**Background**
Small furniture, sanitary-ware and housing makers still spray paint and glue by hand. They need a floor-mounted six-axis robot arm that carries the gun over large workpieces and into recesses. Only non-flammable paint and glue are used. The control cabinet exists already and is not part of this job.

**Goals**
- Carry 13 kg at a reach of 2134 mm, measured to the tool face. The load's centre lies up to 150 mm in front of that face and 50 mm off its axis.
- Repeat a position within ±0.5 mm.
- Turn at least 280° about the base.
- Point the gun up to 100° away from the forearm's line, to reach behind edges.
- Move each of the first three axes at 90°/s or more, and each of the last three at 300°/s or more.
- Bring a hose bundle 30 mm across to the gun without it swinging against wet paint.

**Constraints**
- 300 arms a year.
- Works cost of about 9,000 US dollars an arm, without the cabinet.
- No heavier than 430 kg, for the customers' lifting gear.
- Base and socket stay within the existing 800 mm square plinth, centred on its four M20 anchors on a 506 mm square.
- Guns fit the maker's own tool face: six M6 on a 63 mm circle round a 50 mm register.
- Supply from the cabinet: 220 V, 6.38 kW.
- IP65, in paint mist, at 0 to 40 °C.
- The maker is a machine builder with its own machine shop. Its boring head stops at 125 mm, and pieces taller than 650 mm do not stand under its mill.

## Design

**What full stretch asks of the joints**

1. **Loads.** The payload weighs 13 × 9.81 = 128 N. I estimate 73 kg for the upper arm, 30 for the elbow, 17 for the forearm and 11 for the wrist. With the arm level, J2 holds 9.81 × (13 × 2.28 + 11 × 2.03 + 17 × 1.6 + 30 × 1.05 + 73 × 0.35) ≈ 1,340 N m. J3 holds 9.81 × (13 × 1.28 + 11 × 1.03 + 17 × 0.6 + 30 × 0.05) ≈ 390 N m. At the wrist the load's worst levers are 307, 220 and 50 mm, so the load alone asks 39, 28 and 6.4 N m of J4, J5 and J6.

**Getting the hoses round the wrist**

2. **Two oblique bends.** An ordinary wrist bends the hoses by the full 100° in one place. I set J5 at 60° to J4, and J6 at 60° to J5, so no crossing bends them by more than 60° and the gun can point 120° away. Two 45° bends would be gentler, but reach only 90°.

3. **A 40 mm bore.** This leaves 5 mm round a 30 mm bundle. Two curved steel tubes line the bends and keep the hoses out of the gears.

4. **An open channel in the forearm.** The bore leads into a channel along the forearm's axis, where ten bosses take hose clips. Nested drive tubes would close it in, so three 15 mm shafts run in the closed part beside it. Spur gears bring them onto the wrist's axis, and bevels lead J5 and J6 round the bends.

**Where the weight sits**

5. **Wrist motors in the elbow.** Each gear motor weighs 2.7 kg. Moving all three out to the wrist adds 8.2 × 9.81 × 0.9 = 72 N m at J3. That makes about 460 N m, above J3's rated 425.

6. **Aluminium from J2 outward.** The upper-arm casting weighs about 33 kg in A356. In iron it would add some 55 kg and take the robot past 430 kg. The base is cast iron and the turret ductile iron, since J2 and J3 don't lift them.

7. **No balancer.** A 3 kW motor gives J2 14.3 × 131 × 0.85 = 1,590 N m, enough to hold the arm level. A 2 kW motor would give 1,060 and fail. Leaving out a balancer saves cost, but the J2 brake carries the whole arm. Before release, J2 and J3 therefore need locking pins that hold the links whenever someone works under them or takes a motor off.

| Axis | Held at rest (J4 to J6: load alone), N m | Rated / peak, N m | Reducer |
|---|---|---|---|
| J1 | 0; about 1,500 accelerating (estimate) | 1,030 / 3,090 | RV, 1,960 N m |
| J2 | 1,340 | 1,590 / 4,780 | the same |
| J3 | 390 | 425 / 1,225 | RV, 490 N m |
| J4 | 39 | 53 / 106 | planetary 8:1 and spur pair |
| J5 | 28 | 48 / 96 | planetary 10:1, spur and bevels |
| J6 | 6.4 | 35 / 70 | the same |

J1 and J2 use the same reducer, gear pair and sleeve, and the three wrist motors are alike. Both serve the cost aim. The RV reducers' own main bearings carry the links. Twelve M12 screws on a 188 mm circle join J2 to the arm; at peak each passes 4,780 / (12 × 0.094) = 4.2 kN by friction. At a coefficient of 0.12 that takes 35 kN of preload, about half what a 12.9 screw gives. 

**Keeping play out of the wrist**

8. **Bearings and shims.** Crossed-roller bearings carry the three wrist bodies. The sleeves inside run in preloaded angular-contact pairs. Bevels are lapped in pairs, and shims set the mesh of each pair. Play should be about 7, 12 and 20 minutes of arc at J4, J5 and J6. At the tool face the first two give at most 0.31 + 0.23 = 0.54 mm, or ±0.27.

9. **Clamp rings.** Each ring bears on the outer race alone, and a 0.3 mm gap stays open to the casting, closed by an O-ring. The casting's outer face therefore cannot upset the bearing; the shoulder behind the race must still be flat.

**Cables through turning joints**

10. **Hollow main joints.** Outside loops would collect paint and catch the work. The harness runs through J1, J2 and J3 inside steel sleeves with acetal liners, 48 mm clear at J1 and J2 and 32 at J3. Acetal loosens in the cold, so a collar and a snap bead hold each liner as well as its press fit.

11. **Loose wires.** Clips hold the harness on both sides of each joint. Between them it is single wires and thin screened pairs without a common jacket. The twist is an estimated 610 to 660° a metre, against 830 for the stiffest wire.

**Mist out, grease in**

12. **Seals.** The wrist's outer gaps have FKM lip seals on steel tracks; at J1 to J3 the reducers bring their own seals. Four 3 mm sheet covers would bow between their screws on solid rubber, so they lie on closed-cell sponge; stiffer joints have solid NBR. Nothing is purged, because the paint is non-flammable.

**Hard stops**

13. **Padded stops at J1 to J3.** At J1's peak torque the stop takes 3,090 / 0.227 = 13.6 kN. Two hardened 15 mm bushes carry this in shear, so the screws need not. The pads sit 32 mm lower, so each bush takes about 11 kN, only 97 MPa in hardened steel.

**Making 300 a year**

- Base, turret and seven aluminium pieces: sand-cast, then machined. Die-casting tools for metre-long pieces would not pay at this volume.
- Forearm: 700 mm long, too tall for the mill, so it needs a router with more height, which the maker must still confirm.
- Sheet covers, brackets, shims and gaskets: laser-cut, with no tools to buy.
- Gears: 16MnCr5, turned, hobbed or milled, and case-hardened.
- Cable sleeves, the J4 hub, rings and nuts: turned from C45.
- Curved bore liners: investment-cast in 42CrMo4 and ground at both ends, since a lathe cannot make the bend.
- Stop pads: moulded in TPU.
- Bought: servos with brakes and multi-turn encoders, reducers, bearings, seals, socket and fittings.

**Assembly and service**

1. Close the base's floor, then fit the J1 reducer, turret, J2 reducer and upper arm.
2. Hang the elbow with its J3 reducer. Draw in the harness and clip it as far as the upper arm.
3. Fit the motors. The wrist's three come on one plate with their shafts; the harness clip in the elbow follows them.
4. Slide the forearm over the shafts. Push the pinions in from the front and tighten their couplings through the hatch.
5. Build the first wrist body on the bench, try the bevels, and screw it on. Add the second body and the tool flange.
6. Grease, close the covers, zero the axes and run in.

Old grease leaves J1 to J3 by hoses to outside plugs. The harness is changed as one piece.

**Check against the brief**

- Payload 13 kg: not shown at J3, whose 390 of 425 N m rests on estimated weights without the hoses. The links must be weighed; if they ask more, J3 needs a larger motor. J2 holds 1,340 of 1,590; acceleration to be tested.
- Reach 2134 mm: missed by 0.7 mm; 1,000 + √(1,130² + 86.6²) = 2,133.3. The tool flange must grow by 1 mm before release: 1,000 + √(1,131² + 86.6²) = 2,134.3.
- Repeatability ±0.5 mm: to be tested; the wrist may use over half of it. Each minute of arc at J1 adds 0.62 mm at full reach, so J1's play must be summed in first.
- Base turn: met, 325° against 280°.
- Gun angle: met, 120° against 100°.
- Speeds: met for each axis alone, 101°/s against 90 at the slowest main axis and 368°/s against 300 at the slowest wrist axis. The J5 and J6 motors also follow the axes before them, so some combined moves are slower.
- Hoses: the 40 mm bore takes the bundle. Its clips and its way from the base to the elbow must still be drawn to show that it cannot swing; hose life in the bends is to be tested.
- Mass: met, 385 kg against 430.
- Plinth: met; the socket reaches 355 mm from the centre, of 400.
- Anchors and tool face: met; 22 mm holes on a 506 mm square, and six M6 on 63 mm round a 50 mm register.
- Supply: not shown. The motors add up to 7.4 kW against 6.38, so they cannot all run at rated power together. The cabinet must cap their sum; the buyer has yet to say whether it can.
- IP65 and 0 to 40 °C: to be tested; the dome has a leak-test port.
- Cost: not costed; this must be done against the 9,000 US dollars before release. Shared drives, sand casting, laser-cut sheet and the missing balancer serve it.

Weak spots, both still open:
- The small stop pads end a slow overrun only. The stretched arm at full speed holds an estimated 340 J, which the drives' limits and brakes must take. In case these fail, J1 to J3 need replaceable metal crush blocks behind the pads before release, sized for and tried at full speed and load with the motor still pushing, and stops strong enough to carry them. Some travel may be lost; J1 has 45° to spare.
- The 150 and 126 mm bearing seats are beyond the boring head. They are finish-milled, and each must be gauged and corrected. Trial castings must show that this holds H7, 0.04 mm; if not, the seats must be bored outside.

The model still lacks the locking pins at J2 and J3, the crush blocks and stronger stops at J1 to J3, the hose bundle's clips and its way from the base to the elbow, and the extra 1 mm on the tool flange.

design.py (build123d, millimetres) builds the pieces and their assembly, and ends with product, the parts list, where each made piece names the folder of its shop programs. Part 1 of 5:

FILE: design.py
"""Six-axis spraying robot with an oblique hollow wrist: 13 kg at 2134 mm. It is sealed, not purged: for non-flammable paint and glue only."""
import math
from bisect import bisect
from collections import namedtuple
from functools import cache
from itertools import accumulate
from types import SimpleNamespace as Sizes

from build123d import *
from build123d.topology import SkipClean


# ---------------------------------------------------------------- axes
SHOULDER_HEIGHT = 495  # floor to J2
ARM_LENGTH = 1000  # J2 to J3
FOREARM_LENGTH = 1005  # J3 to the crossing of J4 and J5
WRIST_LINK = 100  # along J5, from J4 to J6
WRIST_ANGLE = 60  # J5 to J4, and J6 to J5
FLANGE_REACH = 75  # along J6, from J5 to the tool face
DRAFT = 1.5  # sand castings

# ---------------------------------------------------------------- standard parts
PITCH = {3: 0.5, 4: 0.7, 5: 0.8, 6: 1, 8: 1.25, 10: 1.5, 12: 1.75}
CLEAR = {3: 3.4, 4: 4.5, 5: 5.5, 6: 6.6, 8: 9, 10: 11, 12: 13.5}  # ISO 273
CAP_HEAD = {3: (5.5, 2.5), 4: (7, 3), 5: (8.5, 4), 6: (10, 5), 8: (13, 6), 10: (16, 8), 12: (18, 10)}  # ISO 4762: head, key
BUTTON_HEAD = {3: (5.7, 2), 4: (7.6, 2.5), 5: (9.5, 3), 8: (14, 5)}  # ISO 7380
WASHER = {5: (18, 2), 8: (28, 3)}  # ISO 7094
HARD_WASHER = {10: (10.5, 20, 2), 12: (13, 24, 2.5)}  # ISO 7089, 300 HV
KEYWAY = {4: (2.5, 1.8), 5: (3, 2.3), 6: (3.5, 2.8)}  # DIN 6885: depth in the shaft, in the hub
PLUG_D, PLUG_PITCH, PLUG_LENGTH, PLUG_COLLAR = 10, 1, 8, 14  # DIN 908 M10x1
GREASE_HOSE, FITTING = (8, 6), (14, 21, 7)  # from each reducer to its outlet plug; its push-in fittings: diameter, length, thread
OUTLET_BOSS = (22, 18)  # inside the wall behind each of these plugs: diameter, depth from the plug's face
SLIP = 0.04  # off a pilot that is pushed in
MILLED = 0.14  # on a seat too large for the boring head
FINE = 0.03  # on the seat of a crossed roller bearing, H7
EASY = 0.01  # on the seat of a ball bearing's outer ring, which is pushed in, H6
TIGHT = 0.01  # on a bearing's journal, k5
CUP_FIT, CUP_LEAD = 0.03, 0.4  # off the seat of a needle bearing's cup in aluminium, R6; the width of its 30 degree lead-in
SHRINK = 0.04  # on the steel seat of a wear ring, which goes on warm; twice that on aluminium
CLAMP_GAP = 0.3  # stays open between two pieces that clamp a race, whatever its width
SHIM = 0.5  # behind each bevel; 0.3 to 0.8 are kept, and the mounting distance marked on the lapped pair tells which leaves 0.05 of backlash
SEAL_FIT = 0.2  # on a shaft seal's rubber case, DIN 3760
RUN = 0.1  # between the parts of a bought unit
DOWEL_POSITION = 0.025  # the zone of each of the forearm's two dowel holes, which are reamed in one set-up
DOWEL_SLIP = 0.03  # the forearm's side of them is cut with an oversize reamer
LEAD = 0.5  # lead-in chamfer
GASKET, GASKET_SHEET = 1, 1.2  # squeezed, as cut; the assembly draws gaskets as cut
SPONGE_SHEET = 1.5  # closed-cell NBR sponge, as cut, under the covers that bow between their screws; these are thread-locked, and run down to leave the gasket's gap
COVER_SHEET = 3
BACKLASH = 0.1  # off each tooth ahead of a reducer, which divides it
SPUR_BACKLASH = 0.06  # off each spur tooth in the wrist: a mesh takes 0.16 of run-out and centre error, as hardened
BEVEL_BACKLASH = 0.025  # off each lapped bevel tooth; all meshes together give 7, 12 and 20 minutes of arc at J4, J5 and J6
ZERO_PIN, TICK = 8, (1.5, 0.5)  # the setting pin of J1 to J3; the ticks of J4 to J6: width, depth
EARTH_LAND = (18, 2)  # milled, and masked against paint: diameter, height

# ---------------------------------------------------------------- main drives
# z runs from the reducer's input face toward the motor. J1 and J2 share one size.
MAIN = Sizes(length=102, carrier=260, case=280, flange=347, flange_z=(-40, -18), case_circle=316, case_screw=12, bore=66, out_circle=188, out_screw=12, out_count=12,
             hub=100, hub_top=14, pilot=76, hub_circle=88, hub_screw=6, module=2, wheel=79, pinion=21, face=20, pinion_z=(11.5, 36), shaft=22, key=6,
             chamber=170, chamber_depth=40, lobe=54, deck=62, sleeve=60, sleeve_bore=52, sleeve_flange=96, sleeve_circle=82, sleeve_screw=5, seal=(60, 80, 8),
             o_ring=232, dowel=10, plug_at=(-62, 0), vent_at=(-16, 60), drain_at=(0, 66), liner_bore=48, ratio=34.86)
THIRD = Sizes(length=68, carrier=158, case=176, flange=222, flange_z=(-26, -10), case_circle=204, case_screw=8, bore=44, out_circle=116, out_screw=10, out_count=8,
              hub=72, hub_top=8, pilot=52, hub_circle=63, hub_screw=5, module=1.5, wheel=85, pinion=21, face=14, pinion_z=(7.5, 24), shaft=16, key=5,
              chamber=166, chamber_depth=30, lobe=42, deck=46, sleeve=40, sleeve_bore=35, sleeve_flange=68, sleeve_circle=57, sleeve_screw=4, seal=(40, 52, 7),
              o_ring=142, dowel=8, plug_at=(0, -50), vent_at=(0, 50), drain_at=(-39, 39), liner_bore=32, ratio=32.54)
SLEEVE_FLANGE, SLEEVE_PILOT, SLEEVE_GROOVE = 5, 9, 2.65
LINER_BEAD = (0.3, 1.3, 2)  # snaps into the chamfer of the sleeve's mouth: height over the bore; its crest from, to, from the liner's end
TURRET_O_RING, TURRET_CIRCLE, TURRET_SCREW_ANGLES = 240, 216, range(45, 316, 30)  # on the J1 carrier's input face, clear of the motor
O_CORD, O_GROOVE = 2, (2.8, 1.5)  # ISO 3601 groove: width, depth
# The servo makers' common flanges: 130, 80 and 60 square.
SERVO_130 = dict(square=130, spigot=110, nose=6, circle=145, screw=8, tap=15, flange=12, shaft=22, key=6, key_length=20, shoulder=26, out=50, end_screw=8, o_ring=116)
J1_MOTOR = Sizes(**SERVO_130, length=195, side=-1)
J2_MOTOR = Sizes(**SERVO_130, length=235, side=1)
J3_MOTOR = Sizes(square=80, spigot=70, nose=3, circle=90, screw=5, tap=10, flange=8, shaft=16, key=5, key_length=12, shoulder=22, out=38, end_screw=5, o_ring=73, length=185, side=1)
WRIST_MOTOR = Sizes(square=60, spigot=50, nose=3, circle=70, screw=4, flange=7, shaft=14, key=5, key_length=16, shoulder=4, out=30, end_screw=0, o_ring=0, length=125, side=1)
PLANETARY = Sizes(d=60, length=70, adapter=22, spigot=40, nose=3, circle=52, screw=5, out=35)

# ---------------------------------------------------------------- base
BASE_HALF, BASE_PLATE, BASE_RELIEF, FOOT, FOOT_CORNER = 300, 22, 9, 115, 20
SIDE_SCALLOP, FRONT_SCALLOP = 243, 282  # from the axis
ANCHOR_PITCH, ANCHOR_HOLE = 506, 22  # M20 anchors
CONE_LOW, CONE_HIGH, CONE_FOOT, CONE_TOP = 274, 210, 31, 208  # radii, heights
BASE_WALL, BASE_DECK = 9, 33
COLLAR_D, COLLAR_BORE, COLLAR_TOP = 382, 356, 236
FLAT_Y, FLAT_LEAN = 233, 5.5
BASE_PAD_X, BASE_PAD_Z, BASE_PAD_Y, BASE_PAD_WIDTH = 75, (64, 127), 243, 32
BOX_X, BOX_HALF, BOX_TOP, BOX_MIDDLE = 305, 110, 184, 99
BOX_WINDOW, SOCKET_PLATE, PANEL_SHEET = (176, 128), (208, 160), 4
FLOOR_HOLE, FLOOR_COVER, FLOOR_CIRCLE, FLOOR_SEAT, FLOOR_SHEET = 400, 440, 422, 12, 3
J1_LUG, J1_LUG_LEAN, J1_PIN = (186, 238), 15.5, 234  # from, to; its sides meet the pads flat; the radius of the setting pin
BASE_WEB, BASE_WEB_X, BASE_WEB_Z = (146, 30, 16), 160, 85  # faces the window, and carries the harness clip and the earth screws
DRAIN, DRAIN_AT, DRAIN_SLOPE = 4, (220, 36, 195.5), 15  # of the well round the J1 reducer; its mouth: radius, bearing, height
RATING_PLATE, RATING_Z = (84, 68, 0.8), 152
SOCKET_Y, SOCKET_FLANGE, SOCKET_HOLES, SOCKET_CUT, SOCKET_MODULE = 48, (43, 140), (32, 130), (35, 112), 14.6  # heavy-duty size 24 B, for six modules
BOARD, BOARD_HOLES, BOARD_Y, BOARD_THICK, STANDOFF = (92, 116), (82, 106), -36, 1.6, 10
CELL_HOLDERS, CELL_PEGS = [(-12, -14), (-12, -36)], (10.425, 27.375)  # pin 1 of two holders for 2/3 A cells, and their fixing holes from it
MAIN_CLIP, ARM_CLIP = 21, 15  # P-clips

# ---------------------------------------------------------------- turret and dome
J1_FACE, TURRET_FLOOR, TURRET_EDGE, TURRET_WALL = 246, 242, 18, 9
J2_FACE, TURRET_SIDE = 184, 188
TURRET_CORNERS = (38, 40)  # the two under J2 rise from the base's collar: bearing, slope
RIM_CENTRE, RIM_SLOPE = (0, -43, 486), 45
RIM, RIM_FULL, RIM_LAND = (236, 284), (2.5, 2.2), 11  # the screws' line: half width, half length; its fullness below and above; the flange to each side
RIM_SCREWS, RIM_TOP_SCREW = (160, -40, -203, -280), (-38, 282)  # along the slope, on both sides; one more beside the J2 zero pin
# depth under the rim, half width, from, to, fullness
TURRET_ROWS = [(0, 228, -278, 280, RIM_FULL), (60, 227, -288, 338, (2.7, 2.05)), (120, 218, -324, 358, (3, 2.45)), (180, 212, -328, 336, 3), (240, 200, -297, 278, 3.35), (300, 176, -221, 194, 3.2), (360, 108, -104, 88, 2.7)]
# height over the rim, half width, half length, fullness
DOME_ROWS = [(0, 227, 276, RIM_FULL), (31, 217, 256, (2.8, 2.5)), (61, 206, 229, (3.3, 3)), (87, 195, 197, (3.9, 3.6)), (110, 184, 161, (4.4, 4.2)), (127, 173, 123, 5), (140, 160, 84, 5.5), (148, 146, 45, 6), (151, 130, 9, 6)]
DOME_WALL, DOME_FLANGE = 5, 8
DOME_PLUG = (-38, 228, 69)  # shuts the port for the leak test
TURRET_PAD_Y, TURRET_PAD_Z, TURRET_PAD_X, TURRET_PAD = 81, 373, 238, (30, 92)
RECESS_Z, RECESS_D, RECESS_X = 335, 82, 186
OVAL_AT, OVAL, OVAL_X = (92, 458), (54, 92), 196
STOP_BLOCK, STOP_BLOCK_X, STOP_BLOCK_Z, STOP_BLOCK_SCREWS = (74, 60, 22), 216, 264, 52
STOP_NOSE, STOP_PAD, PAD_SCREWS = 48, (30, 20, 10), [(-7, 0), (7, 0)]
STOP_BUSH, STOP_BUSH_DEPTH = (9, 15, 20), 12  # DIN 179: one round each screw takes the blow in shear; its depth in the turret
TURRET_EARTH_AT = (-16, -62)
J2_LUG_ANGLE, J2_LUG = 147, (21, 200, 240, 214)  # half width, radius from, to, out to y
J2_MARK, J2_MARK_PIN = (14, 171, 185, 226), 214  # half width, y from, to, radius; the radius of its pin hole
LOBE_FLOOR, LOBE_HOLE = 6, 30  # under the J1 pinion, inside the turret's O-ring
TURRET_CLIP_Z, BRACKET = 392, (36, 3, 48)  # width, sheet, foot
# Under the first screw of the J1 sleeve, it holds the grease hose to the liner's wall: x runs out from J1, z down from the sleeve's flange.
HOSE_BRACKET = Sizes(sheet=2, x=(25, 46), y=(-11, 20), leg=24, lip=12, flare=30, screw_angle=18, tie_z=15, bridge=6, slot=(4, 6))
J1_HOSE_LOOP, HOSE_SLEEVE = 90, 0.5  # the height of the loop's bottom; the wall of its guard sleeve

# ---------------------------------------------------------------- upper arm: z from J2
ARM_PARTING, ARM_WALL = 262, 10
ARM_RADII, ARM_BACK_RADII = (154, 116), (126, 96)  # at J2, at J3
ARM_INNER, ARM_OUTER, ARM_BACK = (228, 195), (322, 283), (357, 299)  # y of the faces at J2, at J3
HUB_D, HUB_Y, HUB_STEP_D, HUB_STEP_Y, HUB_BORE = 380, (191, 292), 334, 326, 354
HUB_BLEND = 350
NECK_D, NECK_Y, NECK_BORE, J3_FACE = 236, 152, 226, 140
J2_WEB, J3_WEB = 20, 18
J2_COVER = Sizes(centres=(0, 102), radius=131, window=115, y=376, screws=[(s * x, z) for s in (-1, 1) for x, z in ((64, -111), (128, 0), (128, 102), (64, 213))])
J3_COVER = Sizes(centres=(905, 1005), radius=90, window=76, y=313, screws=[(0, 818), (0, 1092), *((x, z) for x in (-87, 87) for z in (905, 1005))])
ARM_PADS, ARM_PAD = ((296, 352), (764, 325)), (120, 24)  # (z, y); size
ARM_PLUGS = (284, 788)
STRIKER_LEAN, STRIKER = 16, (30, 216, 193)  # half width and height at the pads, y
J3_LUG = Sizes(half=34, pad=136, radii=(112, 165), y=154, lean=12)  # half width at the pads' radius
J3_MARK, J3_MARK_Y, J3_PIN = (16, 22), 189, 133  # the boss for the setting pin; that pin's radius
NECK_LOBE = Sizes(d=80, radius=82, angle=-30, y=166)  # kept under the path of the elbow's lug
ARM_CLIPS, ARM_EARTH_AT = ((160, 324), (852, 270)), (20, 0)  # (z, y) of the harness; the earth screw beside the first

# ---------------------------------------------------------------- elbow: from J3
ELBOW_FRONT, ELBOW_WALL, ELBOW_FRONT_WALL, ELBOW_SIDE = -238, 6, 22, 108
ELBOW_PLAN = [(-116, -112, 14), (22, -155, 330), (138, -146, 50), (210, -45, 30), (182, ELBOW_SIDE, 18), (-116, ELBOW_SIDE, 14)]  # x, y, radius
# Each facet runs through three points.
ELBOW_TOP = [((0, 0, 121), (50, 0, 121), (0, 50, 121)), ((0, -38, 121), (50, -38, 121), (0, -145, 72)), ((0, 66, 121), (50, 66, 121), (0, 108, 88)),
             ((110, 0, 0), (110, 50, 0), (100, 0, 120)), ((-130, -60, 0), (-130, 0, 0), (-88, 0, 120))]
ELBOW_CREST = [((0, 0, 136), (50, 0, 136), (0, 50, 136)), ((0, -22, 136), (50, -22, 136), (0, -140, 92)), ((28, -47, 112), (97, -150, 70), (78, -32, 136)),
               ((28, -47, 112), (55, 108, 112), (78, -32, 136)), ((212, -45, 0), (212, 45, 0), (156, -45, 128)), ((40, 0, 0), (40, 50, 0), (46, 0, 120))]
ELBOW_BELLY = [((-110, 0, -127), (-110, 50, -127), (30, 0, -137)), ((-116, -112, -100), (-116, -55, -127), (30, -150, -137)), ((0, 60, -135), (50, 60, -138), (0, 108, -92)),
               ((110, 0, 0), (110, 50, 0), (100, 0, -120))]
ELBOW_KEEL = [((-31, -38, -128), (25, -133, -133), (140, -60, -156)), ((212, -45, 0), (198, 45, 0), (154, -45, -160)), ((0, 55, -142), (100, 45, -157), (0, 108, -100)),
              ((-20, 0, 0), (-20, 50, 0), (-10, 0, -150))]
ELBOW_EDGE = 9
NOSE_BACK = (-100, -108, 107, -128, 121, 62, 80)  # x, y from, to, z from, to, corner radii
ELBOW_RIM, ELBOW_RIM_ANGLE = (-116, -104), 32
ELBOW_SCREWS, ELBOW_SCREW_SEAT = [(23, 42), (14, -60), (322, 44), (312, -50)], 14
ELBOW_PADS, ELBOW_PAD, ELBOW_PAD_Y, ELBOW_PAD_TOP = (-82, -14), (22, 72), 10, 139
ELBOW_BOSS_AT, ELBOW_BOSS_D, ELBOW_BOSS_TOP = (-53, -30), 22, 130
NOSE_PAD = (-180, -101.5, (-68, 48))  # behind the four flange screws: to x, y, z from and to
COVER_RIBS = [((48, -43, 124), (101, -136, 81)), ((-28, -68, -136), (20, -128, -139.5))]  # the ends of their crests
ELBOW_LUG, ELBOW_LUG_LEAN = (25, 122, 144, 178), 16  # half height, radius from, to, y; its faces meet the pads flat
ELBOW_PLUG = (120, -72, 122)  # radius, bearing, y
ELBOW_EARTH_AT = (-34, 36)
ELBOW_CLIP = (-58, 48, 0)
J3_MOTOR_ANGLE = -12
PLATE_SEAT, PLATE_PILOT, PLATE_HUB, PLATE_HUB_LENGTH, PLATE_THICK, PLATE_CIRCLE, PLATE_REACH = -214, 70, 110, 18, 12, 92, 92

# ---------------------------------------------------------------- forearm: from J3
FLANGE_THICK, FLANGE_OUTLINE = 12, (-98, 106, -94, 94, 52, 91)  # y from, to, z from, to, corner radii
FLANGE_SCREWS = [(-90, 36), (-91, 14), (-90, -40), (-85, -62), *((y, s * z) for s in (-1, 1) for y, z in ((34, 84), (77, 54), (94, 21)))]
FLANGE_DOWELS = [(56, 72), (56, -72)]
FLANGE_JACK, FLANGE_BLEND = (96, 0), 9  # the thread that forces the flange off its dowels
FOREARM_ROWS = [(-873, 85, 86, 80), (-775, 83, 87, 60), (-246, 82, 92, 56)]  # x, depth, half height, corner radius
FOREARM_FLAT, FOREARM_WALL, CHANNEL = 8, 6, 31
FOREARM_BOSSES, BOSS_Z, BOSS_TOP = [-410 - 72 * k for k in range(5)], 56, 18
GUSSET_Z = 62
HATCH, HATCH_X, HATCH_Y, HATCH_SCREWS, HATCH_WINDOW = (90, 138), -811, 86, (68, 116), (56, 92)
PORT = [(23, 0, 5), (79, -46, 7), (79, 46, 7)]  # the flange's window: y, z, radius
PORT_LEDGE, PORT_GASKET = 4.5, (2.4, 3)  # the rebate for its cover; that cover's gasket: squeezed, as cut
FLANGE_RECESS = [(-83, -91, 57), (12, -91, 8), (89.5, -39.5, 8), (89.5, 39.5, 8), (12, 91, 8), (-83, 91, 57)]  # for the flange's gasket

# ---------------------------------------------------------------- wrist: each z from the crossing of two axes
DRUM_D, DRUM_COLLAR, DRUM_Z, DRUM_PLUG_R, BLOCK_END = 174, 177, (67, 91, 135), 91, 165
J4_RING = Sizes(d=178, z=(48, DRUM_Z[0] - CLAMP_GAP), circle=165, screw=4, count=12, turn=3, sink=7, seal=(140, 152, 5), bearing=(120, 150, 16), bearing_z=56, tick=180)
J5_RING = Sizes(d=150, z=(61, 47), circle=137, screw=4, count=6, turn=0, sink=3, seal=(116, 126, 5), bearing=(110, 126, 8), bearing_z=41, tick=0)
J6_RING = Sizes(d=106, z=(66, 56), circle=96, screw=3, count=6, turn=0, sink=3, seal=(80, 88, 4), bearing=(70, 86, 8), bearing_z=50, tick=180)
J4_SPIGOT, J5_SPIGOT = 134, 112  # under the wear rings on which the seals run
RING_GROOVE = (2.5, 1.6)  # the room of an O-ring round a race: width, height between the faces
J4_O_RING, J4_GROOVE = 155, (77.75, 14.75, 8)  # its groove swerves round the J4 pinion's room: radius, that of the swerve, that of the bends
BEND_Z, BEND_D, BEND_WALL, BEND_FLANGE = 47, 146, 7, 12
HAND_FLANGE, HAND_CIRCLE, HAND_ANGLES = (57.5, 66), 102, [22.5 * k for k in range(-5, 6)]
HAND_ROWS = [(0, 0, 46, 37), (12, 1.2, 46.3, 38.5), (24, 0.2, 47.2, 40), (36, -6.8, 51.5, 41), (48, -11.4, 52.6, 39), (60, None, 52, 37)]  # angle, shift outward, radius, inner radius
WRIST_PLUG_Y = (77, 54)
PILOT = 3
# Gearing
BEVEL_MODULE, BEVEL_ROOT = 3, 1.15
OUTER_BEVEL = Sizes(teeth=30, small=38, crown=92.5, bore=71)
HOSE_BORE, LINER_SEAL, LINER_GUIDE, GUIDE_Z = 40, (45, 52, 4), (45, 50, 5.6), 23  # the guide ring's groove is that of ISO 10766
INNER_BEVEL = Sizes(teeth=22, small=26, crown=68.5, bore=LINER_SEAL[1])
SPUR_MODULE = 1.25
# Each wheel turns in a room of its own size, and its pinion's front bearing lies in that room's floor, close behind the teeth.
J4_TRAIN = Sizes(wheel=96, pinion=17, z=(75, 87), angle=-24, planetary=8, room=142, pinion_room=25, floor=93)
J5_TRAIN = Sizes(wheel=78, pinion=18, z=(94, 104), angle=-164, planetary=10, room=104, pinion_room=26.5, floor=106)
J6_TRAIN = Sizes(wheel=66, pinion=20, z=(111, 121), angle=-86.5, planetary=10, room=88, pinion_room=29, floor=125)
TRAINS = (J4_TRAIN, J5_TRAIN, J6_TRAIN)
HUB_CIRCLE = 107
# Each sleeve and the idler turn in a matched pair of angular-contact bearings, back to back. They slide onto js5 journals, and a lock nut closes their preload.
MIDDLE_BEARING, MIDDLE_BEARING_Z = (75, 95, 10), (48, 78)
INNER_BEARING, INNER_BEARING_Z = (50, 65, 7), (36, 102)
IDLER_BEARING, IDLER_BEARING_Z = (70, 90, 10), (37, 47)
MIDDLE_LAND, INNER_LAND, IDLER_LAND = 90, 60, 84  # the bores of the shoulders for their outer rings
MIDDLE_COLLAR, INNER_COLLAR, IDLER_COLLAR = 81, 54.5, 76  # the shoulders, shims and spacers for their inner rings
MIDDLE_NUT, INNER_NUT = Sizes(thread=72, d=84, z=(104, 109), relief=0), Sizes(thread=48, d=58, z=(122, 126), relief=0)  # z: the face that clamps, the back
IDLER_NUT, J5_NUT = Sizes(thread=70, d=78, z=(57, 62), relief=0), Sizes(thread=108, d=116, z=(41, 34), relief=1.5)
NUT_PITCH, THREAD_RUN_OUT, NUT_SLOT = 1, 2, (4, 1.5)  # four slots in each nut's back take a tube key: width, depth
PINION_BEARING = (18, 24, 16)  # HK 1816 is rated 11 kN, and carries 1.7 at the most under rated torque
REAR_BEARING, REAR_BEARING_Z = (15, 21, 14), 147  # HK 1514-RS passes through the front one's seat
REAR_LIP, LIP_GRIP = 2, 0.5  # its seal: the width, and how much smaller than the journal
J5_SEAT = Sizes(d=74, key=(5, 12, 95))  # of a ring gear, which slides onto its sleeve; the keys' width, length and middle
J6_SEAT = Sizes(d=49, key=(4, 12, 115.5))
GEAR_KEYS = (0, 180)
DRUM_SEAL, DRUM_SEAL_Z = (45, 62, 7), 134
SHAFT_D, PINION_END, SHAFT_GAP, SHAFT_WAY = 14, 196, 0.5, 28
SHAFT_KEY, PINION_KEY = (5, 25, 14), (5, 50)  # the latter lies half in the drive shaft and half in the pinion's open keyway
COUPLING_D, COUPLING_LENGTH, SET_SCREWS = 22, 57, (8, 21)
TOOL_CIRCLE, TOOL_REGISTER, TOOL_BORE, FLANGE_CIRCLE = 63, 50, 42, 60  # the maker's own face round the hose bore, not one of ISO 9409: six M6 and a dowel
DRIVE_DOWEL, DRIVE_DOWEL_CIRCLE, DRIVE_DOWEL_ANGLES = (5, 12, 8), 56, (45, 195)  # they drive the tool flange, which fits one way only: diameter, length, depth in the bevel
DOWEL_SLOT = 0.5  # the radial travel of their slots in the flange, which its pilot alone centres


# ================================================================ frames
def sin(a):
    return math.sin(math.radians(a))


def cos(a):
    return math.cos(math.radians(a))


def tan(a):
    return math.tan(math.radians(a))


def around(circle, angles):
    """Points on a pitch circle: at these angles, or so many evenly spaced from half a step."""
    angles = [(k + 0.5) * 360 / angles for k in range(angles)] if isinstance(angles, int) else angles
    return [(circle / 2 * cos(a), circle / 2 * sin(a)) for a in angles]


def grid(w, h, x=0, y=0):
    return [(x + i * w / 2, y + j * h / 2) for i, j in ((-1, -1), (1, -1), (1, 1), (-1, 1))]


def level(z, on=Plane.XY):
    return on.offset(z)


def under(z, on=Plane.XY):
    """The same level, looking the other way: x stays, y turns round."""
    return Plane(on.offset(z).origin, on.x_dir, -on.z_dir)


def within(frame, face):
    return Plane(frame.location * face.location)


def moved(face, x=0, y=0, z=0, turn=0):
    return Plane(face.location * Pos(x, y, z) * Rot(0, 0, turn))


def flipped(points):
    return [(x, -y) for x, y in points]


def toward_y(y, way=1):
    """A face that looks along y. Its x is the product's; its y is z if it looks to -y, else -z."""
    return Plane((0, y, 0), (1, 0, 0), (0, way, 0))


def toward_x(x, way=1):
    """A face that looks along x. Its x is the product's y; its y is z if it looks to +x, else -z."""
    return Plane((x, 0, 0), (0, 1, 0), (way, 0, 0))


def offset_of(drive):
    return drive.module * (drive.wheel + drive.pinion) / 2


def shaft_at(train):
    return around(SPUR_MODULE * (train.wheel + train.pinion), [train.angle])[0]


def ring_points(ring):
    return around(ring.circle, [ring.turn + (k + 0.5) * 360 / ring.count for k in range(ring.count)])


def clip_height(d):
    return d / 2 + 2.8


def clip_screw(d):
    return d / 2 + 8.5


J1_DRIVE = Plane((0, 0, J1_FACE), (-1, -1, 0), (0, 0, 1))  # in the turret
J2_DRIVE = Plane((0, J2_FACE, SHOULDER_HEIGHT), (1, 0, 0), (0, -1, 0))  # in the turret
J3_DRIVE = Plane((0, J3_FACE, 0), (cos(J3_MOTOR_ANGLE), 0, sin(J3_MOTOR_ANGLE)), (0, -1, 0))  # in the elbow
J2_OUTPUT = Plane((0, J2_FACE + MAIN.length, 0), J2_DRIVE.x_dir, J2_DRIVE.z_dir)  # in the arm
J3_OUTPUT = Plane((0, J3_FACE + THIRD.length, ARM_LENGTH), J3_DRIVE.x_dir, J3_DRIVE.z_dir)
RIM_FACE = Plane(RIM_CENTRE, (1, 0, 0), (0, -sin(RIM_SLOPE), cos(RIM_SLOPE)))
ELBOW_RIM_FACE = Plane((*ELBOW_RIM, 0), (cos(ELBOW_RIM_ANGLE), sin(ELBOW_RIM_ANGLE), 0), (sin(ELBOW_RIM_ANGLE), -cos(ELBOW_RIM_ANGLE), 0))
BOX_FACE = Plane((BOX_X, 0, BOX_MIDDLE), (0, 1, 0), (1, 0, 0))
BASE_FLAT = Plane((0, -FLAT_Y, 0), (1, 0, 0), (0, -cos(FLAT_LEAN), sin(FLAT_LEAN)))
J4_AXIS = Plane((-FOREARM_LENGTH, 0, 0), (0, 0, -1), (1, 0, 0))  # in the forearm; z runs back toward the elbow
J5_AXIS = Plane((0, 0, 0), (cos(WRIST_ANGLE), 0, sin(WRIST_ANGLE)), (sin(WRIST_ANGLE), 0, -cos(WRIST_ANGLE)))  # in the first wrist body
J6_AXIS = Plane((0, 0, WRIST_LINK), (-cos(WRIST_ANGLE), 0, -sin(WRIST_ANGLE)), (-sin(WRIST_ANGLE), 0, cos(WRIST_ANGLE)))  # in the second
PLATE_Z = FOREARM_LENGTH + PLATE_SEAT
GEARBOX_Z = PLATE_Z + PLATE_HUB_LENGTH + PLATE_THICK
SHAFT_LENGTH = GEARBOX_Z - PLANETARY.out - PINION_END - 2 * SHAFT_GAP

# ================================================================ features
# A set of like holes in a face. kind: drill, tap, ream, flat (a flat-bottomed drill), bore (milled), seat (milled to a fit), cup (drilled flat and bored to a fit) or slot (milled from one point to another).
Holes = namedtuple("Holes", "name face at d depth kind through pitch", defaults=("drill", False, None))


def tapped(name, face, at, d, depth, through=False, pitch=None):
    return Holes(name, face, at, d, depth, "tap", through, pitch or PITCH[d])


def cleared(name, face, at, screw, depth):
    return Holes(name, face, at, CLEAR[screw], depth, "drill", True)


def drilled_on(holes, keep, depth):
    """Some of a set's tap holes run right through, for the screws that hold the casting on the mill."""
    return Holes("hold-down", holes.face, [holes.at[k] for k in keep], round(holes.d - holes.pitch, 1) - 0.6, depth, "drill", True)


def ported(name, face, at, depth):
    return tapped(name, face, at, PLUG_D, depth, True, PLUG_PITCH)


def greased(name, face, at, depth):
    """A plug's thread, and the way that leads on from it."""
    return [tapped(name, face, at, PLUG_D, PLUG_LENGTH + 1, pitch=PLUG_PITCH), Holes(f"{name} way", face, at, 6, depth, "drill", True)]


def zero_mark(face, radii, angle, width, depth):
    """A radial slot, from outside inward."""
    return Holes("zero mark", face, [around(2 * r, [angle])[0] for r in radii], width, depth, "slot")


def corners(profile):
    """(radius, z) round a turned section that is given as (diameter, z) or (diameter, z, chamfer)."""
    points, out = [Vector(p[0] / 2, p[1]) for p in profile], []
    for k, p in enumerate(points):
        sides = (points[k - 1], points[(k + 1) % len(points)])
        out += [p + (q - p).normalized() * profile[k][2] for q in sides] if len(profile[k]) > 2 else [p]
    return [(p.X, p.Y) for p in out]


def section_of(profile):
    with BuildSketch(Plane.XZ) as section:
        with BuildLine():
            Polyline(*corners(profile), close=True)
        make_face()
    return section.sketch


def turned(profile):
    with BuildPart() as part:
        revolve(section_of(profile), Axis.Z)
    return part.part


def hole_profile(h):
    if h.kind == "seat":
        return [(0, 0.1), (h.d + 2 * LEAD + 0.2, 0.1), (h.d, -LEAD), (h.d, -h.depth), (0, -h.depth)]
    if h.kind == "cup":
        return [(0, 0.1), (h.d + 2 * CUP_LEAD, 0.1), (h.d + 2 * CUP_LEAD, 0), (h.d, -CUP_LEAD / tan(30)), (h.d, -h.depth), (0, -h.depth)]
    if h.through or h.kind in ("flat", "bore"):
        return [(0, 0.1), (h.d, 0.1), (h.d, -h.depth), (0, -h.depth)]
    core, deep = {"tap": (round(h.d - (h.pitch or 0), 1), h.depth + 2.5 * (h.pitch or 0)), "ream": (round(h.d - (0.5 if h.d > 13 else 0.2), 1), h.depth + 1), "drill": (h.d, h.depth)}[h.kind]
    step = [(core, -h.depth), (core, -deep)] if core < h.d else []
    return [(0, 0.1), (h.d, 0.1), (h.d, -h.depth), *step, (0, -deep - 0.3 * core)]


def slot_room(h):
    start, end = map(Vector, h.at)
    with BuildSketch(h.face) as slot:
        SlotCenterPoint((start + end) / 2, end, h.d)
    return Solid.extrude(slot.sketch.face(), h.face.z_dir * -h.depth)


def hole_rooms(sets):
    return [h.face.location * Pos(*p) * tool for h in sets if h.kind != "slot" for tool in [turned(hole_profile(h))] for p in h.at] + [slot_room(h) for h in sets if h.kind == "slot"]


def cut_holes(sets):
    """Cuts each set of holes from the part that is being built."""
    if sets:
        add(hole_rooms(sets), mode=Mode.SUBTRACT)


def rounded(points, inset=0):
    """A closed outline through (x, y, corner radius), counter-clockwise, moved in by inset."""
    ends, edges = [], []
    for k, (x, y, r) in enumerate(points):
        p = Vector(x, y)
        a, b = ((Vector(*points[i % len(points)][:2]) - p).normalized() for i in (k - 1, k + 1))
        half, middle, convex = a.get_angle(b) / 2, (a + b).normalized(), math.copysign(1, b.cross(a).Z)
        p, r = p + middle * (convex * inset / sin(half)), max(r - convex * inset, 1) if r else 0
        ends.append((p + a * (r / tan(half)), p + b * (r / tan(half))))
        edges.append([Edge.make_three_point_arc(ends[-1][0], p + middle * (r / sin(half) - r), ends[-1][1])] if r else [])
    return Wire([e for k, arc in enumerate(edges) for e in (*arc, Edge.make_line(ends[k][1], ends[(k + 1) % len(ends)][0]))])


def oblong(w, h, r, x=0, y=0):
    return [(*p, r) for p in grid(w, h, x, y)]


def oval(half, start, end, full):
    """A superellipse: fullness 2 is an ellipse, 6 nearly a rectangle."""
    below, above = full if isinstance(full, tuple) else (full, full)
    wave = lambda v, t: math.copysign(abs(v) ** (2 / (above if 180 < t < 540 else below)), v) if abs(v) > 1e-9 else 0
    fine = [Vector(wave(sin(t / 2), t), -wave(cos(t / 2), t)) for t in range(721)]
    run = [0, *accumulate((b - a).length for a, b in zip(fine, fine[1:]))]
    spots = [(bisect(run, s := run[-1] * k / 32) - 1, s) for k in range(32)]
    unit = [fine[i] + (fine[i + 1] - fine[i]) * ((s - run[i]) / (run[i + 1] - run[i])) for i, s in spots]
    return Wire([Edge.make_spline([Vector(half * p.X, (start + end + (end - start) * p.Y) / 2) for p in unit], periodic=True, parameters=list(range(33)))])


def lofted(sections, ruled=False):
    return Solid.make_loft([on * wire for on, wire in sections], ruled)


def boss(face, outline, depth, draft=3, edge=0):
    """A cast pad whose top lies in the face; it widens by its draft toward its root."""
    pad = lofted([(face, rounded(outline)), (level(-depth, face), rounded(outline, -depth * tan(draft)))], True)
    return pad.fillet(edge, pad.faces().sort_by(Axis(face.origin, face.z_dir))[-1].edges()) if edge else pad


def stud(face, at, d, depth, draft=3):
    """A round cast boss."""
    return face * Pos(*at) * turned([(0, 0), (d, 0), (d + 2 * depth * tan(draft), -depth), (0, -depth)])


def blended(body, radius, *bosses):
    """The body with these bosses, and a fillet round the foot of each."""
    whole = body.fuse(*bosses).solid()
    return whole.fillet(radius, new_edges(body, *bosses, combined=whole))


def earth_land(face):
    return stud(face, (0, 0), EARTH_LAND[0], 2 * EARTH_LAND[1], 20)


def outlet_boss(face):
    return stud(under(-OUTLET_BOSS[1], face), (0, 0), OUTLET_BOSS[0], OUTLET_BOSS[1] - 6, 12)


def behind(solid, *faces):
    """What lies behind each of these planes."""
    for face in faces:
        solid = solid.cut(Solid.make_box(4000, 4000, 2000, Plane(face.from_local_coords((-2000, -2000, 0)), face.x_dir, face.z_dir))).solids()[0]
    return solid


def edges_in(solid, face):
    return [e for e in solid.edges() if all(abs(face.to_local_coords(e @ t).Z) < 1e-3 for t in (0, 0.3, 0.6, 1))]


def half_tooth(module, teeth, r, backlash):
    """Half the angle, in radians, that a 20 degree involute tooth fills at radius r."""
    pitch = module * teeth / 2
    involute = lambda radius: math.tan(a := math.acos(min(1, pitch * cos(20) / radius))) - a
    return (math.pi * module / 2 - backlash) / 2 / pitch + involute(pitch) - involute(r)


def spur_teeth(module, teeth, backlash):
    pitch = module * teeth / 2
    root, tip = pitch - 1.25 * module, pitch + module
    start = pitch * cos(20) if pitch * cos(20) > root + 0.1 else root
    edges = []
    for k in range(teeth):
        at = lambda r, side, n=k: Vector(r, 0).rotate(Axis.Z, 360 * n / teeth + side * math.degrees(half_tooth(module, teeth, r, backlash)))
        edges += [Edge.make_three_point_arc(at(start, s), at(pitch, s), at(tip, s)) for s in (-1, 1)]
        edges += [Edge.make_line(at(root, s), at(start, s)) for s in (-1, 1) if start > root]
        edges += [Edge.make_line(at(tip, -1), at(tip, 1)), Edge.make_line(at(root, 1), at(root, -1, k + 1))]
    face = Face(Wire(edges))
    return face if face.normal_at().Z > 0 else -face


def cut_spur_teeth(module, teeth, z, backlash=SPUR_BACKLASH):
    """Cuts the gaps into the turned blank that is being built."""
    rim = Face(Wire.make_circle(module * (teeth + 6) / 2), [spur_teeth(module, teeth, backlash).outer_wire()])
    extrude(Pos(0, 0, z[0]) * rim, z[1] - z[0], dir=(0, 0, 1), mode=Mode.SUBTRACT)


def tip_d(module, teeth):
    return module * (teeth + 2) + 0.02


def cut_hub_keyway(bore, key, turn=0):
    Box(bore / 2 + KEYWAY[key][1], key, 1000, rotation=(0, 0, turn), align=(Align.MIN, Align.CENTER, Align.CENTER), mode=Mode.SUBTRACT)


def key_seat(d, key, z, turn=0):
    """The floor of a keyway in a shaft, so far round from its +x side."""
    return Plane((*around(d - 2 * KEYWAY[key][0], [turn])[0], z), (0, 0, 1), (cos(turn), sin(turn), 0))


def cut_shaft_keyway(d, key, length, z, turn=0):
    with BuildSketch(key_seat(d, key, z, turn)) as slot:
        SlotOverall(length, key)
    extrude(slot.sketch, key, mode=Mode.SUBTRACT)


BEVEL_CONE = 90 - WRIST_ANGLE / 2  # pitch cone of two like wheels


def bevel_point(gear, r, up, side=0):
    """A point of a straight bevel whose apex is the origin: at pitch radius r, up and aside as measured at the large end."""
    k = r / (BEVEL_MODULE * gear.teeth / 2)
    return Vector(r + k * up * cos(BEVEL_CONE), k * side, r / tan(BEVEL_CONE) - k * up * sin(BEVEL_CONE))


def bevel_flank(gear):
    """(up, aside) at the root, the pitch line and over the tip of a gap: the involute of the back cone."""
    teeth = gear.teeth / cos(BEVEL_CONE)
    pitch = BEVEL_MODULE * teeth / 2
    turns = [(r, math.pi / teeth - half_tooth(BEVEL_MODULE, teeth, r, BEVEL_BACKLASH)) for r in (pitch - BEVEL_ROOT * BEVEL_MODULE, pitch, pitch + 1.2 * BEVEL_MODULE)]
    return [(r * math.cos(a) - pitch, r * math.sin(a)) for r, a in turns]


def bevel_head(gear):
    """The blank's section from the bore over the small end to the crown."""
    tip = bevel_point(gear, gear.small, BEVEL_MODULE)
    return [(gear.bore, tip.Z + (tip.X - gear.bore / 2) * tan(BEVEL_CONE)), (2 * tip.X, tip.Z), (gear.crown, tip.Z * gear.crown / 2 / tip.X)]


def cut_bevel_teeth(gear, apex=Plane.XY):
    flank, wires = bevel_flank(gear), []
    for r in (gear.small - 2, gear.crown / 2 + 4):
        left, right = ([bevel_point(gear, r, up, way * side) for up, side in flank] for way in (1, -1))
        wires.append(Wire([Edge.make_three_point_arc(*left), Edge.make_line(left[2], right[2]), Edge.make_three_point_arc(*right[::-1]), Edge.make_line(right[0], left[0])]))
    with Locations(apex):
        with PolarLocations(0, gear.teeth):
            add(Solid.make_loft(wires, True), mode=Mode.SUBTRACT)


def sheet_of(outline, thickness, holes, d, *windows):
    """A flat piece with screw holes and windows."""
    with BuildPart() as sheet:
        with BuildSketch():
            add(Face(outline))
            with Locations(*holes):
                Circle(d / 2, mode=Mode.SUBTRACT)
            for window in windows:
                add(Face(window), mode=Mode.SUBTRACT)
        extrude(amount=thickness, dir=(0, 0, 1))
    return sheet.part


def motor_points(drive, motor):
    return [(offset_of(drive) + x, y) for x, y in around(motor.circle, 4)]


def deck_holes(name, on, drive, motor):
    """What a gear chamber's roof carries: the motor, the sleeve's seal, a grease inlet and a vent. The old grease leaves beyond the reducer, by a hose to a plug outside."""
    deck, centre, roof = level(drive.deck, on), [(offset_of(drive), 0)], drive.deck - drive.chamber_depth
    return [Holes(f"{name} motor seat", deck, centre, motor.spigot, motor.nose + 1, "seat"), Holes(f"{name} seal seat", deck, [(0, 0)], *drive.seal[1:], "seat"),
            Holes(f"{name} sleeve hole", deck, [(0, 0)], drive.sleeve + 4, roof + 1, "bore"), tapped(f"{name} motor", deck, motor_points(drive, motor), motor.screw, motor.tap),
            ported(f"{name} grease", deck, [drive.plug_at, drive.vent_at], roof + 1)]


def gear_chamber(on, drive, start=-30):
    return on * turned([(0, start), (drive.chamber + 2, start), (drive.chamber, drive.chamber_depth, 3), (0, drive.chamber_depth)])


def dowel_point(drive):
    return [(-drive.out_circle / 2, 0)]


# ================================================================ base
J1_SEAT = J1_FACE + MAIN.flange_z[0]

BASE_FLATS = [BASE_FLAT, Plane(Rot(0, 0, 180) * BASE_FLAT.location)]
BASE_WEB_FACE = moved(toward_x(BASE_WEB_X), 0, BASE_WEB_Z)
DRAIN_FACE = Plane(Rot(0, 0, DRAIN_AT[1]) * Pos(DRAIN_AT[0], 0, DRAIN_AT[2]) * Rot(0, 90 + DRAIN_SLOPE, 0))
BOX_SCREWS = [*grid(SOCKET_PLATE[0] - 16, SOCKET_PLATE[1] - 16), (0, 8 - SOCKET_PLATE[1] / 2), (0, SOCKET_PLATE[1] / 2 - 8), (8 - SOCKET_PLATE[0] / 2, 0), (SOCKET_PLATE[0] / 2 - 8, 0)]
RATING_SCREWS = grid(RATING_PLATE[0] - 10, RATING_PLATE[1] - 10)
EARTH_AT = [(y, 0) for y in (62, 42, -42, -62)]  # the earth wires of the socket, the turret, the upper arm and the elbow
BASE_TOP_HOLES = [Holes("flange room", level(COLLAR_TOP), [(0, 0)], COLLAR_BORE, COLLAR_TOP - J1_SEAT, "bore"), Holes("reducer seat", level(J1_SEAT), [(0, 0)], MAIN.case + MILLED, BASE_DECK + 1, "seat"),
                  tapped("reducer", level(J1_SEAT), around(MAIN.case_circle, 12), MAIN.case_screw, 21)]
BASE_ZERO_MARK = zero_mark(level(COLLAR_TOP + 3), (J1_LUG[1] + 6, J1_PIN), 0, ZERO_PIN, 17)
BASE_UNDER_HOLES = [Holes("floor cover seat", under(BASE_RELIEF), [(0, 0)], FLOOR_COVER + 4, FLOOR_SEAT - BASE_RELIEF, "bore"), tapped("floor cover", under(FLOOR_SEAT), around(FLOOR_CIRCLE, 8), 5, BASE_PLATE - FLOOR_SEAT + 1, True),
                    tapped("clip and earth", BASE_WEB_FACE, [(clip_screw(MAIN_CLIP), 0), *EARTH_AT], 6, BASE_WEB[2] + 1, True)]
BASE_JIG_HOLES = [Holes("anchors", level(BASE_PLATE), grid(ANCHOR_PITCH, ANCHOR_PITCH), ANCHOR_HOLE, BASE_PLATE + 1, "drill", True), tapped("socket plate", BOX_FACE, BOX_SCREWS, 5, 10),
                  tapped("rating plate", BASE_FLAT, [(x, y + RATING_Z) for x, y in RATING_SCREWS], 3, 5.5), Holes("drain", DRAIN_FACE, [(0, 0)], DRAIN, 46),
                  *(tapped("transport pads", toward_y(way * BASE_PAD_Y, way), [(x, -way * z) for x in (-BASE_PAD_X, BASE_PAD_X) for z in BASE_PAD_Z], 12, 15) for way in (-1, 1))]


def base_cone(wall, profile):
    return behind(turned(profile), *(level(-wall, flat) for flat in BASE_FLATS))


def base_plan():
    h, f, c = BASE_HALF, BASE_HALF - FOOT, BASE_HALF - FOOT_CORNER
    with BuildLine() as plan:
        Polyline((f, -h), (c, -h), (h, -c), (h, c), (c, h), (f, h))
        ThreePointArc((f, h), (0, SIDE_SCALLOP), (-f, h))
        Polyline((-f, h), (-c, h), (-h, c), (-h, f))
        ThreePointArc((-h, f), (-FRONT_SCALLOP, 0), (-h, -f))
        Polyline((-h, -f), (-h, -c), (-c, -h), (-f, -h))
        ThreePointArc((-f, -h), (0, -SIDE_SCALLOP), (f, -h))
    face = Face(plan.wire())
    return face if face.normal_at().Z > 0 else -face


def base_feet(height):
    h, f, c = BASE_HALF, BASE_HALF - FOOT, BASE_HALF - FOOT_CORNER
    foot = lofted([(level(BASE_RELIEF - down), rounded([(f, f, 12), (h, f, 0), (h, c, 0), (c, h, 0), (f, h, 0)], down * tan(2))) for down in (0, height)], True)
    return [Rot(0, 0, a) * foot for a in range(0, 360, 90)]


def j1_lug():
    """The J1 hard stop."""
    half = lambda x: x * tan(J1_LUG_LEAN) - (STOP_NOSE / 2 + STOP_PAD[2]) / cos(J1_LUG_LEAN)
    return boss(level(COLLAR_TOP + 2), [(J1_LUG[k], s * half(J1_LUG[k]), 3) for k, s in ((0, -1), (1, -1), (1, 1), (0, 1))], 60, DRAFT, 1.5)


@cache
def base_skin():
    cone = base_cone(0, [(0, BASE_RELIEF), (2 * CONE_LOW + 2, BASE_RELIEF), (2 * CONE_LOW, CONE_FOOT), (2 * CONE_HIGH, CONE_TOP), (0, CONE_TOP)])
    cone = cone.fillet(20, [e for flat in BASE_FLATS for e in edges_in(cone, flat) if e.center().Z > BASE_RELIEF + 1])
    cone = cone.fillet(6, edges_in(cone, level(CONE_TOP)))
    cone = blended(cone, 4, turned([(0, CONE_TOP - 5), (COLLAR_D + 3, CONE_TOP - 5), (COLLAR_D, COLLAR_TOP, 2), (0, COLLAR_TOP)]))
    cone = blended(cone, 3, *(boss(toward_y(way * BASE_PAD_Y, way), oblong(BASE_PAD_WIDTH, BASE_PAD_Z[1] - BASE_PAD_Z[0] + BASE_PAD_WIDTH, 15, x, -way * sum(BASE_PAD_Z) / 2), 30, 3, 2)
                              for way in (-1, 1) for x in (-BASE_PAD_X, BASE_PAD_X)))
    cone = blended(cone, 6, behind(boss(level(BOX_TOP), oblong(240, 2 * BOX_HALF - 6, 8, BOX_X - 40), BOX_TOP - BASE_RELIEF, 1.2, 5), BOX_FACE))
    with BuildPart() as base:
        extrude(level(BASE_RELIEF) * base_plan(), BASE_PLATE - BASE_RELIEF, taper=2)
        fillet(base.faces().sort_by(Axis.Z)[-1].edges(), 3)
        add(base_feet(BASE_RELIEF))
        add(cone)
        fillet([e for e in edges_in(base.part, level(BASE_PLATE)) if e in base.edges(Select.NEW)], 3)
        add(j1_lug())
    return base.part


@cache
def base_room():
    roof, slope = J1_SEAT - BASE_DECK, (CONE_LOW - CONE_HIGH) / (CONE_TOP - CONE_FOOT)
    across = lambda z: 2 * (CONE_LOW - BASE_WALL - 1 - slope * (z - CONE_FOOT))
    with BuildPart() as room:
        add(base_cone(BASE_WALL, [(0, 0), (FLOOR_HOLE, 0), (FLOOR_HOLE, BASE_PLATE), (across(BASE_PLATE), BASE_PLATE, 8), (across(roof), roof, 6), (0, roof)]))
        add(boss(level(5, BOX_FACE), oblong(*BOX_WINDOW, 12), 140, 0))
        add(boss(BASE_WEB_FACE, oblong(*BASE_WEB[:2], 6), BASE_WEB[2], 0), mode=Mode.SUBTRACT)
        add(boss(level(-3, BASE_WEB_FACE), oblong(60, 100, 4, 0, 50), BASE_WEB[2] - 4, 0), mode=Mode.SUBTRACT)  # the rib on which it hangs
    return room.part


def make_base():
    with BuildPart() as base:
        add(base_skin())
        add(base_room(), mode=Mode.SUBTRACT)
        cut_holes(BASE_TOP_HOLES + BASE_UNDER_HOLES + BASE_JIG_HOLES + [BASE_ZERO_MARK])
    return base.part


def make_floor_cover():
    return sheet_of(Wire.make_circle(FLOOR_COVER / 2), FLOOR_SHEET, around(FLOOR_CIRCLE, 8), CLEAR[5])


def make_floor_gasket():
    return sheet_of(Wire.make_circle(FLOOR_COVER / 2), SPONGE_SHEET, around(FLOOR_CIRCLE, 8), CLEAR[5], Wire.make_circle(FLOOR_HOLE / 2 + 1))


SOCKET_PLATE_HOLES = [tapped("socket", level(PANEL_SHEET), grid(*SOCKET_HOLES, SOCKET_Y), 4, PANEL_SHEET, True), tapped("stand-offs", level(PANEL_SHEET), grid(*BOARD_HOLES, BOARD_Y), 3, PANEL_SHEET, True)]


def make_socket_plate(holes=SOCKET_PLATE_HOLES):
    with BuildPart() as plate:
        add(sheet_of(rounded(oblong(*SOCKET_PLATE, 6)), PANEL_SHEET, BOX_SCREWS, CLEAR[5], rounded(oblong(*SOCKET_CUT, 3, SOCKET_Y))))
        cut_holes(holes)
    return plate.part


def make_socket_gasket():
    return sheet_of(rounded(oblong(*SOCKET_PLATE, 6)), GASKET_SHEET, BOX_SCREWS, CLEAR[5], rounded(oblong(*BOX_WINDOW, 12)))


def make_rating_plate():
    return sheet_of(rounded(oblong(*RATING_PLATE[:2], 3)), RATING_PLATE[2], RATING_SCREWS, CLEAR[3])


def make_encoder_board():
    return sheet_of(rounded(oblong(*BOARD, 0)), BOARD_THICK, grid(*BOARD_HOLES) + [(x + peg, y) for x, y in CELL_HOLDERS for peg in CELL_PEGS], 3.2)


# ================================================================ turret
def rim_line(out=0):
    return oval(RIM[0] + out, -RIM[1] - out, RIM[1] + out, RIM_FULL)


DOME_SCREWS = [RIM_TOP_SCREW, *((s * RIM[0] * (1 - abs(v / RIM[1]) ** RIM_FULL[v > 0]) ** (1 / RIM_FULL[v > 0]), v) for s in (-1, 1) for v in RIM_SCREWS)]
BRACKET_X = clip_height(MAIN_CLIP)
BRACKET_SCREWS = [(BRACKET_X - x, TURRET_CLIP_Z - SHOULDER_HEIGHT) for x in (17, 35)]
STOP_FACE = Plane((-STOP_BLOCK_X, 0, STOP_BLOCK_Z), (0, -1, 0), (-1, 0, 0))
STOP_SCREWS = [(-STOP_BLOCK_SCREWS / 2, 0), (STOP_BLOCK_SCREWS / 2, 0)]
J1_OUTLET = moved(toward_x(-RECESS_X, -1), 0, -RECESS_Z)
TURRET_DOWEL = [(-TURRET_CIRCLE / 2, 0)]
TURRET_UNDER_HOLES = [Holes("carrier pilot", under(TURRET_FLOOR - J1_FACE, J1_DRIVE), [(0, 0)], MAIN.carrier + MILLED, J1_FACE - TURRET_FLOOR, "seat"),
                      Holes("dowel", under(0, J1_DRIVE), TURRET_DOWEL, MAIN.dowel, 12, "ream")]
TURRET_ZERO_MARK = zero_mark(under(TURRET_FLOOR + 6), (J1_PIN + 6, J1_PIN), 0, ZERO_PIN, 36)
TURRET_EARTH = moved(J1_DRIVE, *TURRET_EARTH_AT, MAIN.deck + EARTH_LAND[1], 165)
TURRET_SIDE_HOLES = [Holes("reducer seat", under(MAIN.flange_z[1], J2_DRIVE), [(0, 0)], MAIN.case + MILLED, 2 - MAIN.flange_z[1], "seat"),
                     tapped("reducer", under(MAIN.flange_z[1], J2_DRIVE), around(MAIN.case_circle, 12), MAIN.case_screw, 21)]
TURRET_HOLD_DOWN = drilled_on(TURRET_SIDE_HOLES[1], (2, 4, 6, 10), 40)
TURRET_J1_DECK = [*deck_holes("J1", J1_DRIVE, MAIN, J1_MOTOR), tapped("earth", TURRET_EARTH, [(0, 0)], 6, 10)]
TURRET_J2_DECK = [*deck_holes("J2", J2_DRIVE, MAIN, J2_MOTOR), tapped("bracket", level(MAIN.deck, J2_DRIVE), BRACKET_SCREWS, 6, 12)]
TURRET_SPOT_FACES = Holes("spot faces", level(MAIN.deck, J1_DRIVE), around(TURRET_CIRCLE, TURRET_SCREW_ANGLES), HARD_WASHER[12][1] + 2, 3, "flat")
TURRET_JIG_HOLES = [cleared("carrier screws", level(MAIN.deck, J1_DRIVE), around(TURRET_CIRCLE, TURRET_SCREW_ANGLES), 12, MAIN.deck + 1), tapped("dome", RIM_FACE, DOME_SCREWS, 6, 9.5),
                    Holes("stop bushes", STOP_FACE, STOP_SCREWS, STOP_BUSH[1], STOP_BUSH_DEPTH, "ream"), tapped("stop block", STOP_FACE, STOP_SCREWS, 8, 27.5),
                    ported("grease outlet", J1_OUTLET, [(0, 0)], OUTLET_BOSS[1] + 1),
                    Holes("J2 zero pin", toward_y(J2_MARK[2]), [(0, -SHOULDER_HEIGHT - J2_MARK_PIN)], ZERO_PIN, J2_MARK[2] - J2_MARK[1] + 1, "ream", True),
                    *(tapped("equipment pads", toward_x(s * TURRET_PAD_X, s), [(y, s * TURRET_PAD_Z + z) for y in (-TURRET_PAD_Y, TURRET_PAD_Y) for z in zs], d, 14)
                      for s in (-1, 1) for d, zs in ((8, (-31, 31)), (12, (0,))))]


def turret_body(wall):
    """The bowl under the rim, flattened for the two reducers."""
    bowl = lofted([(level(-d + (2 if wall and not d else 0), RIM_FACE), oval(a - wall, v0 + 1.3 * wall, v1 - 1.3 * wall, n)) for d, a, v0, v1, n in TURRET_ROWS])
    flats = toward_y(TURRET_SIDE - 1.5 * wall), under(TURRET_FLOOR + 1.7 * wall)
    turn, slope = TURRET_CORNERS
    facets = [Plane(Rot(0, 0, s * turn) * Plane((0, COLLAR_D / 2, TURRET_FLOOR), (1, 0, 0), (0, sin(slope), -cos(slope))).location) for s in (-1, 1)]
    bowl = behind(bowl, *flats)
    bowl = bowl if wall else bowl.fillet(TURRET_EDGE, [e for flat in flats for e in edges_in(bowl, flat)])
    bowl = behind(bowl, *(level(-wall, facet) for facet in facets))
    return bowl if wall else bowl.fillet(TURRET_EDGE / 2, [e for facet in facets for e in edges_in(bowl, facet)])


@cache
def turret_skin():
    (half, r0, r1, out), (w, y0, y1, r) = J2_LUG, J2_MARK
    mark = [(150, 168, 3), (y1, 168, 3), (y1, r, 3), (y0, r, 3), (y0, 196, 3), (150, 175, 3)]
    with SkipClean(), BuildPart() as turret:
        add(blended(turret_body(0), 4, *(boss(toward_x(s * TURRET_PAD_X, s), oblong(*TURRET_PAD, 14, y, s * TURRET_PAD_Z), 50, 4, 3) for s in (-1, 1) for y in (-TURRET_PAD_Y, TURRET_PAD_Y))))
        add(lofted([(RIM_FACE, rim_line(RIM_LAND)), (level(-14, RIM_FACE), rim_line(RIM_LAND)), (level(-26, RIM_FACE), rim_line(-16))], True))
        add(J2_DRIVE * turned([(0, 0), (MAIN.flange + 1, 0), (MAIN.flange + 1, MAIN.flange_z[1]), (0, MAIN.flange_z[1])]))
        for s in (-1, 1):
            add(Pos(0, 0, SHOULDER_HEIGHT) * Rot(0, s * J2_LUG_ANGLE, 0) * boss(toward_y(out), oblong(2 * half, r1 - r0, 3, 0, -(r0 + r1) / 2), out - TURRET_SIDE + 4, 0))  # J2 hard stop
        add(lofted([(toward_x(x), Pos(0, SHOULDER_HEIGHT) * rounded(mark, abs(x) * tan(DRAFT))) for x in (-w, 0, w)], True))  # J2 zero mark
        add(boss(STOP_FACE, oblong(STOP_BLOCK[0] + 6, 28, 5), 25))
        add(boss(toward_x(J1_PIN), oblong(26, 34, 4, 0, TURRET_FLOOR + 24), 40, 3, 2))  # J1 zero mark
    return turret.part


def turret_recesses(wall=0):
    return [toward_x(-RECESS_X + wall, -1) * Pos(0, -RECESS_Z) * turned([(0, 0), (RECESS_D - 6 + 2 * wall, 0, 3), (RECESS_D + 4 + 2 * wall, 50), (0, 50)]),
            boss(toward_x(OVAL_X - wall, -1), oblong(OVAL[0] + 2 * wall, OVAL[1] + 2 * wall, OVAL[0] / 2 - 1 + wall, OVAL_AT[0], -OVAL_AT[1]), 46, 4, 3)]


@cache
def turret_room():
    pad = oblong(J1_MOTOR.square + 6, J1_MOTOR.square + 6, 20, offset_of(MAIN))
    with SkipClean(), BuildPart() as room:
        add(turret_body(TURRET_WALL))
        add(J1_DRIVE * turned([(0, 0), (MAIN.carrier + 16, 0), (TURRET_CIRCLE + 34, MAIN.deck), (0, MAIN.deck)]), mode=Mode.SUBTRACT)
        add(J2_DRIVE * turned([(0, -10), (MAIN.flange + 8, -10), (MAIN.flange, 16), (MAIN.chamber + 76, 18), (MAIN.chamber + 70, MAIN.deck), (0, MAIN.deck)]), mode=Mode.SUBTRACT)
        for on in (J1_DRIVE, J2_DRIVE):
            add(boss(level(MAIN.deck, on), pad, MAIN.deck, 2), mode=Mode.SUBTRACT)
        add([*turret_recesses(TURRET_WALL), earth_land(TURRET_EARTH), outlet_boss(J1_OUTLET)], mode=Mode.SUBTRACT)
        add(boss(under(-38, STOP_FACE), oblong(STOP_BLOCK[0], 22, 5), 37, 6), mode=Mode.SUBTRACT)  # behind the stop block's screws
    return room.part.solids().sort_by(SortBy.VOLUME)[-1]


def turret_chambers():
    """Each gear chamber runs on under its motor's pad."""
    pocket = oblong(J1_MOTOR.square - 22, J1_MOTOR.square - 22, 16, offset_of(MAIN))
    feet = (J1_DRIVE, [(LOBE_HOLE, -24), (LOBE_HOLE, LOBE_FLOOR), (MAIN.lobe, LOBE_FLOOR)]), (J2_DRIVE, [(MAIN.lobe, -24)])
    return [gear_chamber(on, MAIN).fuse(boss(level(MAIN.chamber_depth - 4, on), pocket, 20, 0, 3), on * Pos(offset_of(MAIN), 0) * turned([(0, -24), *foot, (MAIN.lobe, MAIN.deck + 6), (0, MAIN.deck + 6)]))
            for on, foot in feet]


def make_turret():
    skin, room = turret_skin(), turret_room()
    holes = TURRET_UNDER_HOLES + TURRET_SIDE_HOLES + TURRET_J1_DECK + TURRET_J2_DECK + TURRET_JIG_HOLES + [TURRET_HOLD_DOWN, TURRET_ZERO_MARK, TURRET_SPOT_FACES]
    with SkipClean(), BuildPart() as turret:
        add(skin.cut(room, *turret_recesses(), *turret_chambers(), *hole_rooms(holes)), clean=False)
    return turret.part


@cache
def dome_body(wall):
    top = DOME_ROWS[-1][0]
    return lofted([(level(h * (top - wall + 3) / top - 3 if wall else h), oval(a - 1.1 * wall, -b * (1 - wall / 300), b * (1 - wall / 300), n)) for h, a, b, n in DOME_ROWS])


DOME_HOLES = [Holes("spot faces", level(DOME_FLANGE), DOME_SCREWS, 12, 1, "flat"), cleared("screws", level(DOME_FLANGE), DOME_SCREWS, 6, DOME_FLANGE + 1)]
